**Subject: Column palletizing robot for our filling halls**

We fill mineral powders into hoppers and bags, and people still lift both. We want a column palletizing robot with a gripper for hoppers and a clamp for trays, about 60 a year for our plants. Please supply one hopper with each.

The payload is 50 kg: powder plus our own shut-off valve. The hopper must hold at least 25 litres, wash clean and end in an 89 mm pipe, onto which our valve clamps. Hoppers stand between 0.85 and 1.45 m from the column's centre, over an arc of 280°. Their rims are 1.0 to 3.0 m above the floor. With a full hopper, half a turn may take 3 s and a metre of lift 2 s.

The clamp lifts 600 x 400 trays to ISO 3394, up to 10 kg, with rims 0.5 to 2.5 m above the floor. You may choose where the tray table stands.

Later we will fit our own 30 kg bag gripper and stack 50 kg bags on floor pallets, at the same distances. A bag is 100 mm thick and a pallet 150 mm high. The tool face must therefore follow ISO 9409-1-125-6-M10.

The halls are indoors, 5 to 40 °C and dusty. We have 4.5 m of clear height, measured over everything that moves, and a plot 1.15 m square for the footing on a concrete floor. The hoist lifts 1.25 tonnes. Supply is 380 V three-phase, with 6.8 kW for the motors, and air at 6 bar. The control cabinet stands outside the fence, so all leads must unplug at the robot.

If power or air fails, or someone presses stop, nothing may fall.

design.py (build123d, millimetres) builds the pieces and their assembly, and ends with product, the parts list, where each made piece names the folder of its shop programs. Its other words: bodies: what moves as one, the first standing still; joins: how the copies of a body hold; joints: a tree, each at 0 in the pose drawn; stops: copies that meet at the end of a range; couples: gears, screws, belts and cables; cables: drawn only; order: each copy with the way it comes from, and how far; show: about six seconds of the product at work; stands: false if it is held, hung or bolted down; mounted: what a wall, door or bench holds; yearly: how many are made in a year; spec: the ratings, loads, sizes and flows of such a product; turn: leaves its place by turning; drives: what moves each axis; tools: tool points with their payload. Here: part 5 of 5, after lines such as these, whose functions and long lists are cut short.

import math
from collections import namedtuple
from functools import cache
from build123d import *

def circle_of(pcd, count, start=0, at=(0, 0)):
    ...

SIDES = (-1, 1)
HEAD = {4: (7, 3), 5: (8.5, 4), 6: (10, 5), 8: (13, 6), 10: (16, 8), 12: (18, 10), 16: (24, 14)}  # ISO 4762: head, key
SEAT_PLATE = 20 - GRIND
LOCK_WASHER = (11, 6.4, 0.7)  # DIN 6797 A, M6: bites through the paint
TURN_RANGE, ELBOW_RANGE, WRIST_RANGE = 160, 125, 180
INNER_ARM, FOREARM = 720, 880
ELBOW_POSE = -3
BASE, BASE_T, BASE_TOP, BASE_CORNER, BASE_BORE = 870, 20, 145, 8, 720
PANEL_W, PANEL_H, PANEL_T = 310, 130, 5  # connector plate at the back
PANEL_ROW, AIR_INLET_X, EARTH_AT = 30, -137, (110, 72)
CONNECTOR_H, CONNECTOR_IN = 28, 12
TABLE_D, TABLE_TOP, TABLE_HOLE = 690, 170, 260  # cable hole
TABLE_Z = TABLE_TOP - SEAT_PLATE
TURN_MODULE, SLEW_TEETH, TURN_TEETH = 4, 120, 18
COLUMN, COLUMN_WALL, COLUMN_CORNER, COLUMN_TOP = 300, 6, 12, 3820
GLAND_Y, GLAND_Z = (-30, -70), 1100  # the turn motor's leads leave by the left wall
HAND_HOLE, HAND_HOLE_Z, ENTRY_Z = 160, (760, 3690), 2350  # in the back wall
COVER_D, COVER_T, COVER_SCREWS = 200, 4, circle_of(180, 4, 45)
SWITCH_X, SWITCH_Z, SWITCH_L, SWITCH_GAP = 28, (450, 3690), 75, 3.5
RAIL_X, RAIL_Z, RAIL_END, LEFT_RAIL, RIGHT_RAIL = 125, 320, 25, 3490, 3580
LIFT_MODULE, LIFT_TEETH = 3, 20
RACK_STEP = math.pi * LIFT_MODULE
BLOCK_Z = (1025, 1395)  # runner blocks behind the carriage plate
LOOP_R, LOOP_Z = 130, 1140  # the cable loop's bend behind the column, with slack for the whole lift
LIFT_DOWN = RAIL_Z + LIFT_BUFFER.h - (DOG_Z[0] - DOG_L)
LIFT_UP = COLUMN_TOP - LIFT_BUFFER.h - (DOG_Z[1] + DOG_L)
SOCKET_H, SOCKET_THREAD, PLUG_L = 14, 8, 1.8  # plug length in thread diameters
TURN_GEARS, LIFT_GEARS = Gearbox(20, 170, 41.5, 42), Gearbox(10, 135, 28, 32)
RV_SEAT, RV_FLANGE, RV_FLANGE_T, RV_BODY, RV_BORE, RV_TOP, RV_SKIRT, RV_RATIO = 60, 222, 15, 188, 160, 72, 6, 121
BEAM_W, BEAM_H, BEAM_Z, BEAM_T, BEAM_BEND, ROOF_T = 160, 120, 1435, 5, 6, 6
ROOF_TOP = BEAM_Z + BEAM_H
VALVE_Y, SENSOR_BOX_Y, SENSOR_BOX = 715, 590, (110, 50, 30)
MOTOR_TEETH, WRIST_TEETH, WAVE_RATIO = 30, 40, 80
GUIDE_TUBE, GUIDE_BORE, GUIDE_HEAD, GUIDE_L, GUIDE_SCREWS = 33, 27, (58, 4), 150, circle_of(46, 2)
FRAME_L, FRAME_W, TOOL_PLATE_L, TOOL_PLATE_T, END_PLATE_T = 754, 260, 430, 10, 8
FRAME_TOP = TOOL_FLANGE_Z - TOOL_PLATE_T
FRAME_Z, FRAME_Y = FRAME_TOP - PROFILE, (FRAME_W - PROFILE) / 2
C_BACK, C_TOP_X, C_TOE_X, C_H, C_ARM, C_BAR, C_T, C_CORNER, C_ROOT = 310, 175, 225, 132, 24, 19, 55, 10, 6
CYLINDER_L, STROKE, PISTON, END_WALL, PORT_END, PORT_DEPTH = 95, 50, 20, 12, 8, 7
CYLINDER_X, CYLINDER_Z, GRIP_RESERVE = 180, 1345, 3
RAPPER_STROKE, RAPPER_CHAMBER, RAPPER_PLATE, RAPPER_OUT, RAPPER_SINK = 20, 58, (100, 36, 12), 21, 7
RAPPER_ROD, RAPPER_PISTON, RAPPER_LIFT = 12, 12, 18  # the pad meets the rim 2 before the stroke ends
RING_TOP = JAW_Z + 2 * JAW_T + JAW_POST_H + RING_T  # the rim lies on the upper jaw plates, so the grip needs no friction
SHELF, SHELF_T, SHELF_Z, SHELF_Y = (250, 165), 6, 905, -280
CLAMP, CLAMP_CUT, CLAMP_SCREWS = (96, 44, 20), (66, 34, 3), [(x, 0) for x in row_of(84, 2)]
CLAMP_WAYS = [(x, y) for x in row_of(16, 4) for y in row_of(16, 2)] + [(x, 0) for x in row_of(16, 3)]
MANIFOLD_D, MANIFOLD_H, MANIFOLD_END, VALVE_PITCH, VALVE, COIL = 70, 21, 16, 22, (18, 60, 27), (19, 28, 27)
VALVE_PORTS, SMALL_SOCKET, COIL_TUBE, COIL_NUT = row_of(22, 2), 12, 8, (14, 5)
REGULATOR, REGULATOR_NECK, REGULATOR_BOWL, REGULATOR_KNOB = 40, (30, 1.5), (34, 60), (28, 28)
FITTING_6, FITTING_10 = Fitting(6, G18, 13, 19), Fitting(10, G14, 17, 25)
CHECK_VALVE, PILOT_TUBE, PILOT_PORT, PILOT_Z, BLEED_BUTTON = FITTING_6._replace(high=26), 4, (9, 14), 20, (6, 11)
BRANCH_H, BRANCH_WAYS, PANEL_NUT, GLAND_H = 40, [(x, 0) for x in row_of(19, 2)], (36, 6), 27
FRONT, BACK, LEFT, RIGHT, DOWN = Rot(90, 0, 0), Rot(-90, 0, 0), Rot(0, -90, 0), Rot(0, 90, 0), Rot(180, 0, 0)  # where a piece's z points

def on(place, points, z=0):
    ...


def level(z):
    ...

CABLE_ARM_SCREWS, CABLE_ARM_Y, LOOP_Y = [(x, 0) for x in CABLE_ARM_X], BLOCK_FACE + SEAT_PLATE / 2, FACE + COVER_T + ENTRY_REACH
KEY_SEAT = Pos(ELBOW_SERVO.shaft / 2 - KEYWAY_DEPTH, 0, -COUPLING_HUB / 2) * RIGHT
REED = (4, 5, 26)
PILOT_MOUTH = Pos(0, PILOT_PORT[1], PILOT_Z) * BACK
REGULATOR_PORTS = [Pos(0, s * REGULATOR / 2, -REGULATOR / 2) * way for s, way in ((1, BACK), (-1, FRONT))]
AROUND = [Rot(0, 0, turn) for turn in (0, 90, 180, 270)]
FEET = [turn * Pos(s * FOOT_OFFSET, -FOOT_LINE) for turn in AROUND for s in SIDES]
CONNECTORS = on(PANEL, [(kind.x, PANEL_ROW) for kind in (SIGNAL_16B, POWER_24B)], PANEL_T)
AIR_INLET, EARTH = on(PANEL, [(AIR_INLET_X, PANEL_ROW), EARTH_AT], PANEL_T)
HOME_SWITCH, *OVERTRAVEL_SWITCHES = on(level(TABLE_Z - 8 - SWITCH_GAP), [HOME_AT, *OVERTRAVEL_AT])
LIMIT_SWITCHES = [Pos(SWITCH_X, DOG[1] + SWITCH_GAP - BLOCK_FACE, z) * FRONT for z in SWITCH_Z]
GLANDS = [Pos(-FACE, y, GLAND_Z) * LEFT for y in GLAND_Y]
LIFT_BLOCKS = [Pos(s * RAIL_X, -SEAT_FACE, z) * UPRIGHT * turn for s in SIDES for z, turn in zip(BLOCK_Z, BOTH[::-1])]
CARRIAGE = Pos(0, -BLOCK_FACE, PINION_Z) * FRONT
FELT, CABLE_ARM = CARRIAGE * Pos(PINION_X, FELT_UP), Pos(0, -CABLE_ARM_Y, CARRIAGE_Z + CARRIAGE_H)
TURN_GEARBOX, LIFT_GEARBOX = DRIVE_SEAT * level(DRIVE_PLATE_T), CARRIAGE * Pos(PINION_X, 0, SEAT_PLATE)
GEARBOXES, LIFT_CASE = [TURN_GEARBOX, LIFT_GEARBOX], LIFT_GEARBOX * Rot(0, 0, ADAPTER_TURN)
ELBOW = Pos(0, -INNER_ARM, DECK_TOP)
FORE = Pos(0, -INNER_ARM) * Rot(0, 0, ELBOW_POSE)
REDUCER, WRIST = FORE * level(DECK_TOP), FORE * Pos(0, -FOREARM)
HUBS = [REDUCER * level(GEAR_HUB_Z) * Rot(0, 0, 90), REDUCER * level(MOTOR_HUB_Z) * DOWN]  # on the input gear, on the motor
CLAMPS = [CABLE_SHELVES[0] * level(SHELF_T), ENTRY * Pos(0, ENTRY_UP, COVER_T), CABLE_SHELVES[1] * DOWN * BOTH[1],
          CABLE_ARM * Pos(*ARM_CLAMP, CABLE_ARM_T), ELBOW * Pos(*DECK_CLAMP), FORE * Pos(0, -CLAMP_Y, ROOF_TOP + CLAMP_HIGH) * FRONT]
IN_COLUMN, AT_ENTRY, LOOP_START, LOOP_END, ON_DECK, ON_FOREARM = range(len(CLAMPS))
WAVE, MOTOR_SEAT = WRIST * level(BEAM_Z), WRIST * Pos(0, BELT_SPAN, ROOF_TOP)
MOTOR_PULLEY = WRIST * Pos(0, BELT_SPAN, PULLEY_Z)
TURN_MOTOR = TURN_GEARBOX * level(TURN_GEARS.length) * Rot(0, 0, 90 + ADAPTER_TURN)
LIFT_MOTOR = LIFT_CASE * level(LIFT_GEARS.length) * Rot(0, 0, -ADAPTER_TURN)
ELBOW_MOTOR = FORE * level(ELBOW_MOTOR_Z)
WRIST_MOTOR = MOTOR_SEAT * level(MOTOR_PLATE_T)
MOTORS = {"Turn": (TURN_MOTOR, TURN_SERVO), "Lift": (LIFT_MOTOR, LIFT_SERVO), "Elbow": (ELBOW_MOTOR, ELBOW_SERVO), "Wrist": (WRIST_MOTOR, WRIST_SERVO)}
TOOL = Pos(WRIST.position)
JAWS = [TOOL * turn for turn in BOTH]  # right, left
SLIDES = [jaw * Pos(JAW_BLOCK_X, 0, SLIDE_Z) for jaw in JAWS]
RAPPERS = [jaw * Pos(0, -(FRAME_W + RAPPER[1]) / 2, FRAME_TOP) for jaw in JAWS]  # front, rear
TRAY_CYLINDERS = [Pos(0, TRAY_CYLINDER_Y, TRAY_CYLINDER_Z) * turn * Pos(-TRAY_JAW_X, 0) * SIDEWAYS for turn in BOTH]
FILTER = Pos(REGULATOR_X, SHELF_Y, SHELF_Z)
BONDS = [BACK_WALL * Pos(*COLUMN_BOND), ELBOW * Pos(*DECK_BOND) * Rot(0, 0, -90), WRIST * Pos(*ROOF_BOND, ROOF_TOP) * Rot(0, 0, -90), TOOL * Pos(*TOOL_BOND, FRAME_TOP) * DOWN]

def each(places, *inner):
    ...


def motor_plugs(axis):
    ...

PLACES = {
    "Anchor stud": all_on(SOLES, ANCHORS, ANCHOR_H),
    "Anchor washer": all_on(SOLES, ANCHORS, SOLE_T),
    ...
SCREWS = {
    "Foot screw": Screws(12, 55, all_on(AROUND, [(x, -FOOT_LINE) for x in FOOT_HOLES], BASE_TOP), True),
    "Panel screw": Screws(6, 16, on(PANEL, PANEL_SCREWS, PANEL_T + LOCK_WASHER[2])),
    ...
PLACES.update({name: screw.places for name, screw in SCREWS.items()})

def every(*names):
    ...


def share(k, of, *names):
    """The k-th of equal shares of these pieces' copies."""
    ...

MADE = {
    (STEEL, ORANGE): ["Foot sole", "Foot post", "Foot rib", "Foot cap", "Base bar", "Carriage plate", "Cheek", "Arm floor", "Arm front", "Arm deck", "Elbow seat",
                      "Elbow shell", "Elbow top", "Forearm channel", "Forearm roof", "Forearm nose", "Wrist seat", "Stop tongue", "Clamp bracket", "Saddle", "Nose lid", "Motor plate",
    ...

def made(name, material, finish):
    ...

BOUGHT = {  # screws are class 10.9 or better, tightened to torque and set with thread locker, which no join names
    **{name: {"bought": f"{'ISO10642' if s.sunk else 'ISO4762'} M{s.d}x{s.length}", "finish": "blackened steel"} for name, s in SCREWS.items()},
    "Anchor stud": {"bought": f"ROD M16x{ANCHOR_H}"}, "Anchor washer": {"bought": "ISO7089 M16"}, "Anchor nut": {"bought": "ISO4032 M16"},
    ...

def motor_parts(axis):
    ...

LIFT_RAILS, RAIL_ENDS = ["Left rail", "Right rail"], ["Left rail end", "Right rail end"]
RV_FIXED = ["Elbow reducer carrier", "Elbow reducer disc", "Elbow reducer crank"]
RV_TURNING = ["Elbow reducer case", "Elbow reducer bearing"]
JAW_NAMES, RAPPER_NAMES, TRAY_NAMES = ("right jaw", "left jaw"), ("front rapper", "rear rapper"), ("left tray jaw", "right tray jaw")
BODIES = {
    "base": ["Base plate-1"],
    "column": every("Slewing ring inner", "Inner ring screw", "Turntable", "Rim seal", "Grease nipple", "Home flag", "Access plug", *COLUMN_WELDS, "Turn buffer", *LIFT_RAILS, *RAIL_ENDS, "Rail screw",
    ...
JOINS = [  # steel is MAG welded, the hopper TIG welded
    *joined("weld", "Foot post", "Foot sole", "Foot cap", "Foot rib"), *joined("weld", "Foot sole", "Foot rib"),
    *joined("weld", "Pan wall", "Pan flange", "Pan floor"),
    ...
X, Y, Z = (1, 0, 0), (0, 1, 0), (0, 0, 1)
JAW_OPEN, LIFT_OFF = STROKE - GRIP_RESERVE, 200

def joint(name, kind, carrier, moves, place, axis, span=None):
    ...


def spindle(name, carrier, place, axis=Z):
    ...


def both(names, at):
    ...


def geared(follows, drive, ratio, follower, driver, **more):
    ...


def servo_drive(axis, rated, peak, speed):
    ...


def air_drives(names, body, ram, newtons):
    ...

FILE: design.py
JOINTS = [  # turn, elbow and wrist end at the controller's limits; the buffers of turn and elbow stand 1 and 3 degrees further on, and the lift's switches trip 50 before its buffers
    joint("turn", "hinge", "base", "column", level(TABLE_Z), Z, [-TURN_RANGE, TURN_RANGE]),
    joint("lift", "slide", "column", "carriage", CARRIAGE, Z, [LIFT_DOWN, LIFT_UP]),
    joint("elbow", "hinge", "carriage", "forearm", ELBOW, Z, [s * ELBOW_RANGE - ELBOW_POSE for s in SIDES]),
    joint("wrist", "hinge", "forearm", "tool", WAVE, Z, [s * WRIST_RANGE + ELBOW_POSE for s in SIDES]),
    spindle("turn pinion", "column", TURN_GEARBOX), spindle("turn rotor", "column", TURN_MOTOR),
    spindle("lift pinion", "carriage", LIFT_GEARBOX, Y), spindle("lift rotor", "carriage", LIFT_MOTOR, Y), spindle("felt pinion", "carriage", FELT, Y),
    spindle("elbow rotor", "forearm", ELBOW_MOTOR), spindle("wrist input", "forearm", WAVE), spindle("wrist rotor", "forearm", WRIST_MOTOR),
    *[joint(name, "slide", "tool", name, at, (-s, 0, 0), [-GRIP_RESERVE, JAW_OPEN]) for name, at, s in zip(JAW_NAMES, SLIDES, SIDES)],
    *[joint(name, "slide", "tool", name, at, Z, [RAPPER_LIFT - RAPPER_STROKE, RAPPER_LIFT]) for name, at in zip(RAPPER_NAMES, RAPPERS)],
    *[joint(name, "slide", "carriage", name, at, (-s, 0, 0), [0, STROKE]) for name, at, s in zip(TRAY_NAMES, TRAY_CYLINDERS, SIDES)],
    {**joint("hopper", "slide", "tool", "hopper", TOOL * level(RING_TOP), (0, 0, -1), [0, LIFT_OFF]), "loose": True, "after": both(JAW_NAMES, JAW_OPEN)},
]
STOPS = [
    {"joint": "lift", "at": LIFT_DOWN, "between": ["Lift buffer-1", "Pedestal lid-1"]},
    {"joint": "lift", "at": LIFT_UP, "between": ["Lift buffer-2", "Top flange-1"]},
    *[{"joint": name, "at": at, "between": share(k, 2, "Jaw piston", "Jaw cylinder")} for k, name in enumerate(JAW_NAMES) for at in (-GRIP_RESERVE, JAW_OPEN)],
    *[{"joint": name, "at": at, "between": share(k, 2, "Rapper ram", "Rapper")} for k, name in enumerate(RAPPER_NAMES) for at in (RAPPER_LIFT - RAPPER_STROKE, RAPPER_LIFT)],
    *[{"joint": name, "at": at, "between": share(k, 2, "Tray cylinder", "Tray piston")} for k, name in enumerate(TRAY_NAMES) for at in (0, STROKE)],
]
COUPLES = [
    geared("turn pinion", "turn", SLEW_TEETH / TURN_TEETH, "Turn pinion", "Slewing ring outer"),
    geared("turn rotor", "turn pinion", TURN_GEARS.ratio, "Turn reducer input", "Turn reducer output", unit=True),
    geared("lift pinion", "lift", 360 / (LIFT_TEETH * RACK_STEP), "Lift pinion", "Rack"),  # datum bars and block dowels set the mesh
    geared("felt pinion", "lift", 360 / (LIFT_TEETH * RACK_STEP), "Felt pinion", "Rack"),
    geared("lift rotor", "lift pinion", LIFT_GEARS.ratio, "Lift reducer input", "Lift reducer output", unit=True),  # before the lift motor comes off, the carriage is set down on its buffer
    geared("elbow rotor", "elbow", -RV_RATIO, "Elbow reducer input", "Elbow reducer crank", unit=True),
    geared("wrist input", "wrist", -WAVE_RATIO, "Wrist unit input", "Wrist unit output", unit=True),
    geared("wrist rotor", "wrist input", WRIST_TEETH / MOTOR_TEETH, "Motor pulley", "Wrist pulley", belt="Belt-1"),
]
DRIVES = [  # each peak is the drive's torque limit, set to what its reducer, shaft and teeth bear; the cylinders work at 6 bar
    servo_drive("Turn", 1300, 1900, 90), servo_drive("Lift", 4700, 7000, 630), servo_drive("Elbow", 460, 1150, 99), servo_drive("Wrist", 95, 280, 169),
    *air_drives(JAW_NAMES, "Jaw cylinder", "Jaw piston", 1000), *air_drives(RAPPER_NAMES, "Rapper", "Rapper ram", 220), *air_drives(TRAY_NAMES, "Tray cylinder", "Tray piston", 630),
]

# ---- Order of assembly
ABOVE, BELOW, AHEAD, BEHIND, FROM_RIGHT, FROM_LEFT = Z, (0, 0, -1), (0, -1, 0), Y, X, (-1, 0, 0)


def put(what, way=None, travel=100):
    """what: a piece's name for all its copies, or a list of copies and groups; way: a direction, or a place whose z is one."""
    step = {"put": every(what) if isinstance(what, str) else what}
    if isinstance(way, Location):
        way = tuple(way.z_axis.direction)
    return {**step, "from": way, "travel": travel} if way else step


def drive_in(name, k=0, of=1):
    """Screws, plugs and fittings go in along their own axes; those that point the same way in one step."""
    ways = {}
    for copy, at in zip(every(name), PLACES[name]):
        if copy in share(k, of, name):
            ways.setdefault(tuple(round(v, 6) for v in at.z_axis.direction), []).append(copy)
    return [put(copies, way, SCREWS[name].length + 10 if name in SCREWS else 2 * SOCKET_H) for way, copies in ways.items()]


def group(name, *steps):
    return {"group": name, "steps": list(steps)}


def way_in(axis, what, clear):
    """A drive's parts come from above; the lift's come in under the arm's front plate, and the last bit along their axis."""
    return {"put": what, "path": [(0, -clear, 0), (0, 0, -30), (0, -600, 0)] if axis == "Lift" else [(0, 0, 600)]}


def fit_motor(axis):
    return [way_in(axis, every(*motor_parts(axis), f"{axis} motor rotor"), 80), *drive_in(f"{axis} motor screw")]


def fit_gearbox(axis, k):
    """The reducer goes in and comes out with its pinion on."""
    back = GEARBOXES[k] * DOWN
    return [group(f"{axis.lower()} reducer", put(every(*[f"{axis} reducer {part}" for part in ("case", "output", "input")])),
                  put(f"{axis} pinion", back), put(share(k, 2, "Pinion washer"), back), *drive_in("Pinion screw", k, 2)),
            way_in(axis, [f"@{axis.lower()} reducer"], 150), way_in(axis, every(f"{axis} reducer screw"), 200)]


def fit_bond(k):
    return [*drive_in("Bond washer", k, len(BONDS)), *drive_in("Bond screw", k, len(BONDS))]


def fit_hub(k):
    return [put(share(k, 2, "Coupling hub"), HUBS[k]), *drive_in("Gear set screw", k, 2)]


def fit_clamp(k):
    return [put(share(k, len(CLAMPS), "Cable clamp"), CLAMPS[k], CLAMP[2] * 2), *drive_in("Cable clamp screw", k, len(CLAMPS))]


def fit_air(where):
    return [put(every(f"{where} valve block", f"{where} valve coil"), ABOVE), *drive_in(f"{where} valve screw"), *drive_in(f"{where} valve fitting"),
            put(f"{where} signal box", ABOVE), *drive_in(f"{where} box screw"), *drive_in(f"{where} signal plug")]


def jaw_steps(k):
    out, inward = (FROM_RIGHT, FROM_LEFT)[::1 - 2 * k]
    mine = lambda *names: share(k, 2, *names)
    plates, pads, name = mine("Jaw plate"), mine("Jaw pad"), JAW_NAMES[k]
    return [
        group(f"{name} plates", put(plates[:1]), put(pads[:1], inward), put(mine("Jaw post"), ABOVE), put(plates[1:], ABOVE), put(pads[1:], inward), *drive_in("Jaw plate screw", k, 2)),
        group(name, put(mine("Slide plate")), put(mine("C bracket"), BELOW), put(mine("Rod lug"), ABOVE), *drive_in("Rod lug screw", k, 2),
              put(mine("Jaw block", "Jaw block cap"), ABOVE), put(mine("Jaw block screw"), BELOW, C_H + 30), put([f"@{name} plates"], inward, 200), *drive_in("Jaw post screw", k, 2)),
        group(f"{name} cylinder", put(mine("Jaw cylinder", "Jaw piston", "Jaw reed switch")), put(mine("Cylinder bracket"), out), *drive_in("Jaw cylinder screw", k, 2)),
        put([f"@{name} cylinder"], BELOW), *drive_in("Bracket screw", k, 2), put([f"@{name}"], out, 260), *drive_in("Jaw rod screw", k, 2),
        *drive_in("Jaw fitting", k, 2), *drive_in("Jaw check valve", k, 2), put(mine("Frame end"), out), *drive_in("Frame end screw", k, 2),
        put(mine("Rapper", "Rapper ram"), (AHEAD, BEHIND)[k]),
    ]


def tray_jaw_steps(k):
    mine, name = lambda *names: share(k, 2, *names), TRAY_NAMES[k]
    return [
        group(name, put(mine("Tray jaw")), put(mine("Tray jaw rib"), ABOVE), put(mine("Tray block", "Tray block cap"), BELOW), *drive_in("Tray block screw", k, 2),
              put(mine("Tray cylinder", "Tray piston", "Tray reed switch"), TRAY_CYLINDERS[k]), *drive_in("Tray cylinder screw", k, 2), *drive_in("Tray fitting", k, 2), *drive_in("Tray check valve", k, 2)),
        put([f"@{name}"], (FROM_LEFT, FROM_RIGHT)[k], 300), *drive_in("Tray rod screw", k, 2), put(mine("Tray finger"), BELOW), *drive_in("Tray finger screw", k, 2),
    ]


def block_screws(row):
    return [copy for k in (row, row + len(BLOCK_Z)) for copy in share(k, len(LIFT_BLOCKS), "Lift block screw")]


def one_by_one(name, *ways):
    return [put(share(k, len(ways), name), way) for k, way in enumerate(ways)]


ORDER = [
    put("Anchor stud"),
    *[group(f"foot {k}", put([f"Foot sole-{k}"]), *[put([f"Foot {part}-{k}"], ABOVE) for part in ("post", "rib", "cap")]) for k in range(1, len(FEET) + 1)],
    put([f"@foot {k}" for k in range(1, len(FEET) + 1)], ABOVE), put("Anchor washer", ABOVE), put("Anchor nut", ABOVE),
    *one_by_one("Base bar", *[ABOVE] * len(AROUND)), put("Base plate", ABOVE), *drive_in("Foot screw"),
    group("connectors", put("Connector plate"), put(every("Connector", "Power connector"), BEHIND), *drive_in("Connector screw"), put("Air inlet", BEHIND), put("Dump valve", BEHIND),
          *drive_in("Earth screw"), put(every("Earth washer")[:1], AHEAD), put("Earth nut", AHEAD)),
    put(["@connectors"], BEHIND), put(every("Earth washer")[1:], BEHIND), *drive_in("Panel screw"),
    group("pan", put("Pan floor"), put("Pan wall", ABOVE), put("Pan flange", ABOVE), put(every("Home switch", "Overtravel switch"), BELOW), put(every("Home switch nut", "Overtravel switch nut"), BELOW),
          put(share(1, 2, "Ring dowel", "Ring diamond pin"), ABOVE), put(every("Slewing ring inner", "Slewing ring outer", "Slewing ring balls"), ABOVE), *drive_in("Outer ring screw")),
    group("cable entry", put("Entry cover"), *one_by_one("Cable shelf", AHEAD, BEHIND), *fit_clamp(IN_COLUMN), *fit_clamp(AT_ENTRY), *fit_clamp(LOOP_START)),
    group("column",
          put("Turntable"), put("Column tube", ABOVE), *one_by_one("Gusset", FROM_RIGHT, FROM_LEFT), put("Pedestal box", AHEAD), put("Pedestal lid", AHEAD), put("Turn lug", ABOVE),
          put("Top flange", ABOVE), put("Stop rib", ABOVE), *one_by_one("Top gusset", FROM_RIGHT, FROM_LEFT), *one_by_one("Lifting channel", FROM_RIGHT, FROM_LEFT),
          put(every("Rail seat", "Rack seat"), AHEAD), put("Datum bar", AHEAD),
          put(every(*LIFT_RAILS), AHEAD), put(every(*RAIL_ENDS), AHEAD), *drive_in("Rail screw"), put("Rack", AHEAD), *drive_in("Rack screw"),
          put("Limit switch", AHEAD), put("Limit switch nut", AHEAD), *drive_in("Gland"), put(["@cable entry"], BEHIND, 200), put("Hand hole cover", BEHIND), *drive_in("Cover screw"), *fit_bond(0),
          *drive_in("Grease nipple"), *drive_in("Access plug"), put(share(0, 2, "Ring dowel", "Ring diamond pin"), BELOW), put(every("Drive dowel", "Drive diamond pin"), ABOVE),
          *drive_in("Home flag"), put("Rim seal", BELOW), put(["@pan"], BELOW), *drive_in("Inner ring screw")),

    put(["@column"], ABOVE), *drive_in("Flange screw"), put("Drive plate", ABOVE), *drive_in("Drive plate screw"), *fit_gearbox("Turn", 0), *fit_motor("Turn"), *drive_in("Turn motor plug"),
    put("Stop block", ABOVE), *drive_in("Stop block screw"), *drive_in("Turn buffer"),
    *[put(share(k, len(LIFT_BLOCKS), "Lift block", "Lift block cap"), ABOVE, COLUMN_TOP - RAIL_Z) for k in range(len(LIFT_BLOCKS))],
    *[put([copy], at, SOCKET_H) for copy, at in zip(every("Lift nipple")[:-1], PLACES["Lift nipple"])],
    group("carriage",
          put("Carriage plate"), put("Arm floor", AHEAD), put("Cheek", AHEAD), put("Arm front", AHEAD), put("Arm deck", ABOVE),
          put("Block dowel", BEHIND), put(every("Felt axle", "Felt pinion"), BEHIND), put(every("Lift nipple")[-1:], AHEAD),
          put("Stop dog", BEHIND), *drive_in("Dog screw"), *drive_in("Lift buffer"), *fit_gearbox("Lift", 1), *fit_motor("Lift"),
          {"put": every("Lift motor plug"), "path": [(0, 0, SOCKET_H), (90, 0, 0), (0, 0, -100), (0, -600, 0)]},
          put("Elbow dowel", ABOVE), put("Elbow stop", ABOVE), *drive_in("Elbow stop screw"), *drive_in("Elbow buffer"), *fit_clamp(ON_DECK), *fit_bond(1)),
    put(["@carriage"], AHEAD), put(block_screws(0), AHEAD, 700), put(block_screws(1), AHEAD, 45), *drive_in("Eye screw"),
    put("Cable arm", ABOVE), *drive_in("Cable arm screw"), *fit_clamp(LOOP_END),
    group("grease cap", put("Grease cap"), put("Shaft seal", ABOVE), put("Elbow reducer input", BELOW, 120),  # a tapered sleeve leads the lip over the gear's shoulder, and is drawn off upward
          *[put(share(k, 2, "Input bearing inner", "Input bearing outer"), ABOVE) for k in (0, 1)], put("Bore circlip", ABOVE),  # each bearing is pushed on by both its rings
          put("Shaft circlip", ABOVE), put("Input key", HUBS[0] * KEY_SEAT), *fit_hub(0), put("Coupling disc", ABOVE), put("Cap O-ring", BELOW)),
    group("elbow reducer", put(every(*RV_FIXED, *RV_TURNING)), put("Output seal", BELOW), put("O-ring", ABOVE, 200), put(every("Elbow nipple", "Drain plug"), BELOW)),
    group("elbow motor", put(every(*motor_parts("Elbow"), "Elbow motor rotor")), *fit_hub(1)),
    group("wrist motor", put("Motor plate"), *fit_motor("Wrist"), put("Motor pulley", BELOW), put("Pulley set screw", MOTOR_PULLEY * BACK, 20)),
    group("tool flange", put("Tool flange"), put("Tool dowel", BELOW)),  # pressed on the bench, with the flange's back on the anvil
    group("forearm",
          put("Elbow seat"), *one_by_one("Elbow shell", ABOVE, ABOVE), put("Elbow top", ABOVE), put("Forearm channel", FORE * FRONT), put("Wrist seat", FORE * FRONT), put("Forearm nose", ABOVE),
          put("Forearm roof", ABOVE), put("Forearm rib", FORE * FRONT), put("Stop tongue", BELOW), put(every("Clamp bracket", "Tension lug"), ABOVE),
          put(["@grease cap"], BELOW, 140), put("Vent pipe", ABOVE, 200), put(["@elbow reducer"], BELOW, 260), *drive_in("Reducer case screw"),
          put(["@elbow motor"], ABOVE, 400), *drive_in("Elbow motor screw"), *drive_in("Elbow motor plug"),
          put(every("Wrist unit case", "Wrist unit input", "Wrist unit output"), BELOW), *drive_in("Wrist unit screw"), put("Pulley spacer", ABOVE), put("Wrist pulley", ABOVE),
          *drive_in("Wrist pulley screw"), put(["@wrist motor"], ABOVE), {"put": ["Belt-1"], "in_place": "threaded"},  # through the roof's window, with the motor slid forward
          *drive_in("Tension screw"), *drive_in("Motor plate screw"), *drive_in("Wrist motor plug"), *fit_clamp(ON_FOREARM), *fit_bond(2),
          put("Nose lid", ABOVE), *drive_in("Lid screw"), put("Cable guide", ABOVE, GUIDE_L + 10), *drive_in("Guide screw"), put("Saddle", ABOVE), *drive_in("Saddle screw"),
          *fit_air("Arm"), *drive_in("Hose fitting", 2, 3), put(["@tool flange"], BELOW), *drive_in("Tool flange screw")),
    put(["@forearm"], ABOVE), {"put": every("Carrier screw"), "path": [(0, 0, -180), (0, -400, 0)]},
    group("tray clamp",
          put("Tray rail tube"), *one_by_one("Tray side tube", FROM_RIGHT, FROM_LEFT), put("Tray front post", AHEAD), put("Tray rear post", BEHIND), put("Tray ear", ABOVE), put("Tray beam", ABOVE),
          put("Valve shelf", FROM_LEFT), put("Shelf rib", FROM_LEFT), *one_by_one("Tray rail", FROM_RIGHT, FROM_RIGHT), *drive_in("Tray rail screw"), *tray_jaw_steps(0), *tray_jaw_steps(1),
          *fit_air("Tray"), put("Filter regulator", BELOW), put("Regulator nut", ABOVE), put("Branch fitting", AHEAD, 20), *drive_in("Hose fitting", 0, 3), *drive_in("Hose fitting", 1, 3)),
    put(["@tray clamp"], AHEAD, 700), {"put": every("Tray screw"), "path": [(0, 0, -300), (0, -500, 0)]},
    group("tool",
          put("Tool plate"), put("Frame profile", BELOW), put(every("Plate slot nut", "Rail slot nut"), FROM_RIGHT, FRAME_L), *drive_in("Plate screw"),
          put("Jaw rail", BELOW), *drive_in("Jaw rail screw"), *jaw_steps(0), *jaw_steps(1), *drive_in("Rapper screw"), *drive_in("Rapper pad"), *drive_in("Rapper fitting"),
          *fit_bond(3), put("Centring ring", ABOVE)),
    put(["@tool"], BELOW), *drive_in("Tool screw"),
    group("hopper", put("Hopper ring"), put("Hopper drum", BELOW), put("Hopper cone", BELOW), put("Hopper spout", BELOW)),
    {**put(["@hopper"], BELOW, 300), "aside": {copy: (-s * JAW_OPEN, 0, 0) for name, s in zip(JAW_NAMES, SIDES) for copy in BODIES[name]}},
]

# ---- Cables and air lines
POWER, SMALL_POWER, ENCODER = (12, "orange rubber"), (9, "orange rubber"), (7, "green rubber")
BUS, SIGNAL, REED_LEAD, EARTH_WIRE = (7, "black rubber"), (5, "black rubber"), (3, "black rubber"), (5, "#9ab820 rubber")
HOSE, AIR_TUBE, PILOT_LINE = (10, "red plastic"), (6, "white plastic"), (PILOT_TUBE, "white plastic")
WORLD, EARTH_WAY, LIMIT_WAYS = Location(), 9, (8, 10)


def out_of(body, place, length=0):
    """The mouth of a plug or fitting, or a point the given length beyond it, and the way it faces."""
    return [[body, tuple((place * level(length)).position), tuple(place.z_axis.direction)]]


def into(body, place, length=0):
    return out_of(body, place * level(length) * DOWN)


def via(body, frame, *points):
    return [[body, tuple((frame * Pos(*p)).position)] for p in points]


def abreast(body, points, across, over):
    """One cable's place in a bundle that runs along the points."""
    middle = [Vector(p) for p in points]
    ways = [(b - a).normalized() for a, b in zip(middle[:1] + middle, middle[1:] + middle[-1:])]
    side, placed_points = Vector(X), []
    for p, way in zip(middle, ways):
        side = (side - way * side.dot(way)).normalized()
        placed_points.append([body, tuple(p + side * across + way.cross(side) * over)])
    return placed_points


def cable(kind, *stretches):
    return {"d": kind[0], "finish": kind[1], "through": sum(stretches, [])}


def at_motor(body, axis, k):
    return into(body, motor_plugs(axis)[k], PLUG_L * MOTORS[axis][1].socket)


def pin(connector, x, y=0):
    return CONNECTORS[connector] * Pos(x, y, -PANEL_T - CONNECTOR_IN) * DOWN


def up_the_column(start, x, y):
    """Under the pan, through the slewing ring, and up in a bunch that twists with the column."""
    lane, low = start.position, BASE_TOP - PANEL_H + PANEL_ROW - y
    return (out_of("base", start) + via("base", WORLD, (lane.X, 330, low), ((lane.X + x) / 2, y + 130, low), (x, y + 25, low + 35), (x, y, TABLE_TOP))
            + via("column", WORLD, (1.5 * x, 1.5 * y, GLAND_Z / 2)))


def in_clamp(body, clamp, k, before):
    way = CLAMPS[clamp] * Pos(*CLAMP_WAYS[k])
    return out_of(body, way, -before) + out_of(body, way, CLAMP[2] + 5)


def hung(k, start):
    x, y = CLAMP_WAYS[k]
    return up_the_column(start, -x, -y) + in_clamp("column", IN_COLUMN, k, 150)


ALONG_ARM = [(260, 244, 1490), (260, 218, 1542), (260, 160, 1556), (260, 80, 1512), (260, -5, 1470), (258, -115, 1466), (232, -210, 1466), (160, -272, 1470)]
UNDER_DECK = [(62, -298, 1448), (12, -308, 1355), (10, -326, 1290), (10, -370, 1270), (10, -413, 1288), (10, -430, 1330)]
TO_DECK = [(-226, -225, 1100), (-210, -385, 1205), (-150, -470, 1236), (-55, -462, 1250), (10, -430, 1335)]
OVER_ELBOW, DOWN_FOREARM = [(10, -425, 1440), (20, -335, 1600), (40, -385, 1795), (60, -640, 1850)], [(50, -850, 1815), (10, -890, 1690)]


def loop(k):
    """Hangs free in one plane behind the column, then lies along the cable arm."""
    x, y = CLAMP_WAYS[k]
    bend = [(LOOP_R + across, LOOP_Y + y, LOOP_Z + up) for across, up in circle_of(2 * (LOOP_R + x), 8, 180)[:5]]
    return (in_clamp("column", LOOP_START, k, SHELF_T + 5) + out_of("column", Pos(*bend[0]) * DOWN) + via("column", WORLD, *bend[1:])
            + in_clamp("carriage", LOOP_END, k, 40) + abreast("carriage", ALONG_ARM, x, y)[1:])


def down_window(k):
    """Down through the deck's window, and round toward its clamp."""
    x, y = CLAMP_WAYS[k]
    return abreast("carriage", UNDER_DECK[::-1], x, -y)[:0:-1]


def trunk(k, start):
    return hung(k, start) + in_clamp("column", AT_ENTRY, k, COVER_T + COLUMN_WALL) + loop(k)


def up_deck(k):
    return in_clamp("carriage", ON_DECK, k, SEAT_PLATE + 5)


def from_shelf(k):
    x, y = CLAMP_WAYS[k]
    return abreast("carriage", TO_DECK[::-1], x, -y)[-2:0:-1]


def to_shelf(k, start, drop):
    return trunk(k, start) + down_window(k)[:2] + via("carriage", level(-drop), (5, -330, 1262), (-70, -395, 1245), (-135, -440, 1195), (-200, -405, 1150))


def to_forearm(k):
    """Over the elbow's motor, with slack for its whole range."""
    bundle = abreast("carriage", OVER_ELBOW + DOWN_FOREARM, *CLAMP_WAYS[k])
    return up_deck(k) + bundle[1:-2] + [["forearm", p] for _, p in bundle[-2:]] + in_clamp("forearm", ON_FOREARM, k, 30)


def to_wrist(k, plug):
    return down_window(k) + to_forearm(k) + at_motor("forearm", "Wrist", plug)


def to_elbow(k, plug):
    x = CLAMP_WAYS[k][0] - 30 * plug
    over = via("carriage", motor_plugs("Elbow")[plug], (x, 110, 310 + 15 * plug), (x, -50, 325 + 15 * plug), (0, -85, 185))
    return down_window(k) + up_deck(k) + over + at_motor("forearm", "Elbow", plug)


def to_lift(k):
    over = via("carriage", motor_plugs("Lift")[k], (-55 + 10 * k, 150 + 65 * k, 72), (-42, 65, 96))
    return down_window(k)[:2] + over + at_motor("carriage", "Lift", k)


def to_turn(k, start):
    gland = GLANDS[k]
    inside = via("column", WORLD, (-65, GLAND_Y[k], GLAND_Z - 80)) + out_of("column", gland, -15) + out_of("column", gland, GLAND_H + 5)
    outside = via("column", Pos(-12 * k, 0), (-232, GLAND_Y[k], GLAND_Z - 60), (-245, GLAND_Y[k] + 20, 700), (-272, 110, 450), (-200, 200, 430 + 50 * k))
    return up_the_column(start, -45, 8 - 16 * k) + inside + outside + via("column", motor_plugs("Turn")[k], (5, 0, 110)) + at_motor("column", "Turn", k)


def to_limit_switch(k):
    way, switch = LIMIT_WAYS[k], LIMIT_SWITCHES[k]
    back_down = [] if k else via("column", level(ENTRY_Z), (25, 10, 40), (35, -50, -40), (35, -55, -400))
    return hung(way, pin(0, -22 - 9 * k, -7)) + back_down + via("column", switch, (0, -300 * SIDES[k], -SWITCH_L - 45), (0, -45 * SIDES[k], -SWITCH_L - 40)) + into("column", switch * DOWN, SWITCH_L)


def to_pan_switch(x, switch, *way):
    return cable(SIGNAL, arch("base", pin(0, x, -7), [(*p, 18) for p in way], switch * DOWN, end_length=SWITCH_L))


def lug(k, side):
    """Ring lugs under an earth screw's head: the wire that comes (0), and the one that goes on (1)."""
    return BONDS[k] * level(LOCK_WASHER[2] + 3) * (LEFT, RIGHT)[side] * level(HEAD[6][0] / 2)


def arch(body, start, top, end, length=0, end_length=0):
    return out_of(body, start, length) + via(body, WORLD, *top) + into(body, end, end_length)


SMALL_PLUG = PLUG_L * SMALL_SOCKET
ARM_PLUGS, TRAY_PLUGS = (each(PLACES[f"{where} signal plug"], level(SMALL_PLUG)) for where in ("Arm", "Tray"))
ARM_OUTLETS, TRAY_OUTLETS, RAPPER_INLETS = (each(PLACES[f"{name} fitting"], level(FITTING_6.high)) for name in ("Arm valve", "Tray valve", "Rapper"))
JAW_FITTINGS, TRAY_FITTINGS = (list(zip(PLACES[f"{where} check valve"], PLACES[f"{where} fitting"])) for where in ("Jaw", "Tray"))  # shut, open
JAW_PORTS, TRAY_PORTS = ([at * level(CHECK_VALVE.high) for pair in pairs for at in pair] for pairs in (JAW_FITTINGS, TRAY_FITTINGS))
FILTER_INLET, TRAY_INLET, ARM_INLET = each(PLACES["Hose fitting"], level(FITTING_10.high))
BRANCHES = on(FILTER * REGULATOR_PORTS[1], BRANCH_WAYS, BRANCH_H)
JAW_REEDS, TRAY_REEDS = (each(PLACES[f"{where} reed switch"], Pos(REED[0], 0) * RIGHT) for where in ("Jaw", "Tray"))


def tool_tube(outlet, port, side, reach, top, y):
    """Arches over the forearm's side and drops to the tool, with slack for half a turn each way; y is where it hangs, from the wrist."""
    start, end = ARM_OUTLETS[outlet], port.position - TOOL.position
    drop = [(side * (reach + 10), y, 1520), (end.X + side * 25, (3 * end.Y + y) / 4, 1450)]
    if abs(end.Y) > FRAME_Y:  # to a rapper; the rear one is under the forearm
        low = 1426 if end.Y > 0 else 1465
        drop = [(side * reach, y, low + 65), (side * 150, (end.Y + y) / 2, low + 2), (end.X + side * 50, (7 * end.Y + y) / 8, low)]
    return cable(AIR_TUBE, out_of("forearm", start), via("forearm", WRIST, (side * 0.5 * reach, (y + FOREARM - VALVE_Y) / 2, top), (side * 0.95 * reach, y, top - 100)),
                 via("tool", TOOL, *drop), into("tool", port))


def tray_tube_line(k):
    x, y, z = TRAY_PORTS[k].position
    start = TRAY_OUTLETS[k].position
    over = via("carriage", WORLD, (start.X + 10, -375, 1025 + 9 * k))
    under = via("carriage", WORLD, (-215, -455 - 9 * k, 925), (-115, -460 - 9 * k, 890), (115, -460 - 9 * k, 890), (195, -490 - 9 * k, 945)) if x > 0 else []
    jaw = TRAY_NAMES[k // 2]
    return cable(AIR_TUBE, out_of("carriage", TRAY_OUTLETS[k]), over, under, via(jaw, WORLD, (x, y + 40, z + 65)), into(jaw, TRAY_PORTS[k]))


def jaw_reed_lead(k):
    s = -SIDES[k]
    return cable(REED_LEAD, out_of("forearm", ARM_PLUGS[k]),
                 via("forearm", WRIST, (s * 55, 285, 1675), (s * 125, 215, 1650), (s * 120, 100, 1625), (s * 25, 15, 1610), (s * 4, 0, ROOF_TOP), (s * 4, 0, BEAM_Z)),
                 via("tool", TOOL, (s * 4, 0, FRAME_TOP - 5), (s * 45, s * 42, CYLINDER_Z), (s * 96, s * 60, CYLINDER_Z)), into("tool", JAW_REEDS[k]))


# Supply, all from the cabinet, which is left out:
#   380 V three-phase, behind an isolator, a 16 A breaker and a type B residual-current device, feeds four servo drives.
#     Orange leads from the power connector carry each motor's phases, its earth and its brake:
#     turn 2.3 kW (18 A peak) and lift 3.1 kW (24 A peak, with a braking resistor) on 4 x 2.5 + 2 x 1 mm2, elbow 1 kW (9 A) and wrist 0.4 kW (4 A) on 4 x 1 + 2 x 0.5 mm2.
#   24 V, fused at 5 A, feeds the four spring-applied brakes, each from its drive's brake output.
#   5 V, 0.2 A from each drive feeds that motor's encoder, by the green leads from the signal connector; a 3.6 V cell at the drive keeps its count of turns.
#   24 V, fused at 3 A, and the fieldbus go by the black trunk to the tray's I/O box and on to the forearm's. Each works its valve block over IO-Link (six valves, two 3 W coils
#     each), and they read the four reed switches and the pressure switch. The home, overtravel and limit switches have leads of their own to the cabinet.
#   Stop buttons, light curtains and the overtravel switches latch a two-channel safety relay: the drives stop the axes, then the brakes fall and the torque goes off
#     (stop category 1). The valves stay as they are.
#   Air at 6 bar goes through the dump valve and the red hose to the filter regulator and on to both valve blocks. A check valve on each jaw and tray cylinder keeps it shut if a
#     tube bursts or the air is dumped; the opening line or the bleed button lets it go.
#   A 6 mm2 earth wire runs from the base's earth screw to a screw on the column, the carriage, the forearm and the tool in turn.
CABLES = [
    cable(POWER, to_turn(0, pin(1, 36))),
    cable(ENCODER, to_turn(1, pin(0, 33, 7))),
    cable(POWER, trunk(0, pin(1, -24)), to_lift(0)),
    cable(ENCODER, trunk(1, pin(0, -11, 7)), to_lift(1)),
    cable(SMALL_POWER, trunk(2, pin(1, -4)), to_elbow(2, 0)),
    cable(ENCODER, trunk(3, pin(0, 0, 7)), to_elbow(3, 1)),
    cable(SMALL_POWER, trunk(4, pin(1, 16)), to_wrist(4, 0)),
    cable(ENCODER, trunk(5, pin(0, 11, 7)), to_wrist(5, 1)),
    cable(BUS, to_shelf(6, pin(0, 22, 7), 0), via("carriage", WORLD, (-195, -290, 1060)), into("carriage", TRAY_PLUGS[0])),
    cable(HOSE, to_shelf(7, AIR_INLET * level(-PANEL_T - CONNECTOR_IN) * DOWN, 14), via("carriage", WORLD, (-285, -255, 1085), (-350, -135, 975), (-364, -150, 892)), into("carriage", FILTER_INLET)),
    cable(BUS, out_of("carriage", TRAY_PLUGS[1]), from_shelf(6), to_forearm(6), via("forearm", FORE, (62, -400, 1610), (62, -510, 1700)), into("forearm", ARM_PLUGS[3])),
    cable(HOSE, out_of("carriage", BRANCHES[0]), via("carriage", WORLD, (-385, -400, 965), (-345, -385, 1085)), from_shelf(7), to_forearm(7),
          via("forearm", FORE, (95, -390, 1590), (125, -540, 1510), (215, -690, 1515), (275, -715, 1605), (180, -715, 1665)), into("forearm", ARM_INLET)),
    cable(HOSE, arch("carriage", BRANCHES[1], [(-325, -420, 900), (-278, -398, 922)], TRAY_INLET)),
    cable(SIGNAL, arch("carriage", TRAY_PLUGS[3], [(-215, -250, 1030), (-268, -180, 985)], TRAY_PLUGS[6])),
    cable(SIGNAL, arch("carriage", TRAY_PLUGS[4], [(-290, -255, 1050), (-430, -270, 960)], FILTER * Pos(-REGULATOR / 2 - MANIFOLD_END, 0, -REGULATOR / 2) * LEFT)),
    cable(SIGNAL, out_of("forearm", ARM_PLUGS[2]), via("forearm", FORE, (-70, -600, 1680), (-120, -680, 1625)), into("forearm", ARM_PLUGS[4])),
    cable(REED_LEAD, out_of("carriage", TRAY_PLUGS[5]), via("carriage", WORLD, (-195, -350, 990), (-210, -480, 900)), into(TRAY_NAMES[0], TRAY_REEDS[0])),
    cable(REED_LEAD, out_of("carriage", TRAY_PLUGS[2]), via("carriage", WORLD, (-170, -350, 985), (-165, -440, 905), (-100, -455, 885), (130, -455, 885)),
          via(TRAY_NAMES[1], WORLD, (165, -560, 912), (185, -645, 912), (229, -672, 888)), into(TRAY_NAMES[1], TRAY_REEDS[1])),
    *[jaw_reed_lead(k) for k in range(len(JAWS))],
    *[tray_tube_line(k) for k in range(len(TRAY_PORTS))],
    tool_tube(7, JAW_PORTS[0], 1, 215, 1765, 250), tool_tube(6, JAW_PORTS[1], 1, 225, 1760, 50), tool_tube(1, JAW_PORTS[2], -1, 245, 1745, -130), tool_tube(0, JAW_PORTS[3], -1, 175, 1735, -120),
    tool_tube(4, RAPPER_INLETS[0], 1, 230, 1775, 150), tool_tube(5, RAPPER_INLETS[1], -1, 210, 1765, -220),  # each cylinder has both outlets of one valve
    tool_tube(3, RAPPER_INLETS[2], 1, 225, 1770, 310), tool_tube(2, RAPPER_INLETS[3], -1, 205, 1755, 20),
    *[cable(PILOT_LINE, out_of("tool", tee * PILOT_MOUTH), into("tool", valve * PILOT_MOUTH)) for valve, tee in JAW_FITTINGS],
    *[cable(PILOT_LINE, out_of(jaw, tee * PILOT_MOUTH), into(jaw, valve * PILOT_MOUTH)) for jaw, (valve, tee) in zip(TRAY_NAMES, TRAY_FITTINGS)],
    *[cable(SIGNAL, to_limit_switch(k)) for k in range(len(LIMIT_SWITCHES))],
    to_pan_switch(33, HOME_SWITCH, (0, 370), (-130, 300), (-205, 250)),
    to_pan_switch(-4, OVERTRAVEL_SWITCHES[0], (75, 350), (130, 0), (144, -260)), to_pan_switch(-13, OVERTRAVEL_SWITCHES[1], (95, 350), (230, 100), (290, -110)),
    cable(EARTH_WIRE, out_of("base", pin(1, 50)), via("base", WORLD, (-134, 384, 58), (-146, 402, 83)), into("base", EARTH * level(-14) * RIGHT, 3)),
    cable(EARTH_WIRE, hung(EARTH_WAY, EARTH * DOWN * level(16)), in_clamp("column", AT_ENTRY, EARTH_WAY, COVER_T + COLUMN_WALL), via("column", BONDS[0], (-8, -50, 55), (-35, -8, 22)), into("column", lug(0, 0))),
    cable(EARTH_WIRE, out_of("column", lug(0, 1)), via("column", BONDS[0], (38, -10, 28), (5, -90, 90)), loop(EARTH_WAY), via("carriage", BONDS[1], (-45, 5, 85), (-35, 0, 18)), into("carriage", lug(1, 0))),
    cable(EARTH_WIRE, out_of("carriage", lug(1, 1)), via("carriage", BONDS[1], (28, -25, 12), (15, -55, -20), (30, -95, -75)), down_window(EARTH_WAY)[-1:], to_forearm(EARTH_WAY), into("forearm", lug(2, 0))),
    cable(EARTH_WIRE, out_of("forearm", lug(2, 1)), via("forearm", WRIST, (-68, 450, 1562), (-66, 355, 1570), (-30, 200, 1568), (-8, 60, 1570), (0, 26, 1582), (0, 7, ROOF_TOP), (0, 7, BEAM_Z)),
          via("tool", TOOL, (0, 7, FRAME_TOP - 5), (8, -30, 1349), (28, -66, 1364)), into("tool", lug(3, 0))),
]


product = {
    "name": "Column palletizing robot",
    "yearly": 60,
    "pieces": {**{name: made(name, *kind) for kind, names in MADE.items() for name in names}, **BOUGHT},
    "bodies": BODIES,
    "joins": JOINS,
    "joints": JOINTS,
    "stops": STOPS,
    "couples": COUPLES,
    "drives": DRIVES,
    "tools": [{"on": "Tool plate-1", "at": tuple((TOOL * level(RING_TOP)).position), "payload_kg": 50}],
    "cables": CABLES,
    "order": ORDER,
    "show": [
        {"move": {"lift": 300, **both(TRAY_NAMES, STROKE)}, "seconds": 0.6},
        {"move": {"lift": 1400, "turn": 100, "elbow": -70, "wrist": 60}, "seconds": 2},
        {"move": {"lift": 1400 - LIFT_OFF}, "seconds": 0.5},
        {"move": {**both(JAW_NAMES, JAW_OPEN), **both(RAPPER_NAMES, RAPPER_LIFT), **both(TRAY_NAMES, 0)}, "seconds": 0.3},
        {"move": {"lift": 1400, "hopper": LIFT_OFF}, "seconds": 0.6},
        {"move": {"lift": 1400 - LIFT_OFF, "hopper": 0}, "seconds": 0.6},
        {"move": {**both(JAW_NAMES, 0), **both(RAPPER_NAMES, 0)}, "seconds": 0.3},
        {"move": {"lift": 1400}, "seconds": 0.4},
        {"move": {"lift": 0, "turn": 0, "elbow": 0, "wrist": 0}, "seconds": 2.4},
    ],
    "stands": False,
    "mounted": every("Anchor stud", "Foot sole"),
    "spec": {
        "grams": 820000,
        "size": [None, None, RAIL_Z + RIGHT_RAIL],
        "volts": 380,
        "watts": 6800,
        "mates": [["Tool flange-1", "PCD 125"]],
        "loads": [{"on": plate, "newtons": 490, "way": BELOW} for plate in every("Jaw plate")[1::2]],  # 50 kg on the two upper jaw plates, at 2 g
        "flows": [{"of": "air", "bar": 6, "in": tuple((FILTER_INLET * level(-2)).position), "out": tuple((BRANCHES[0] * level(-2)).position), "bore": 5}],
    },
}
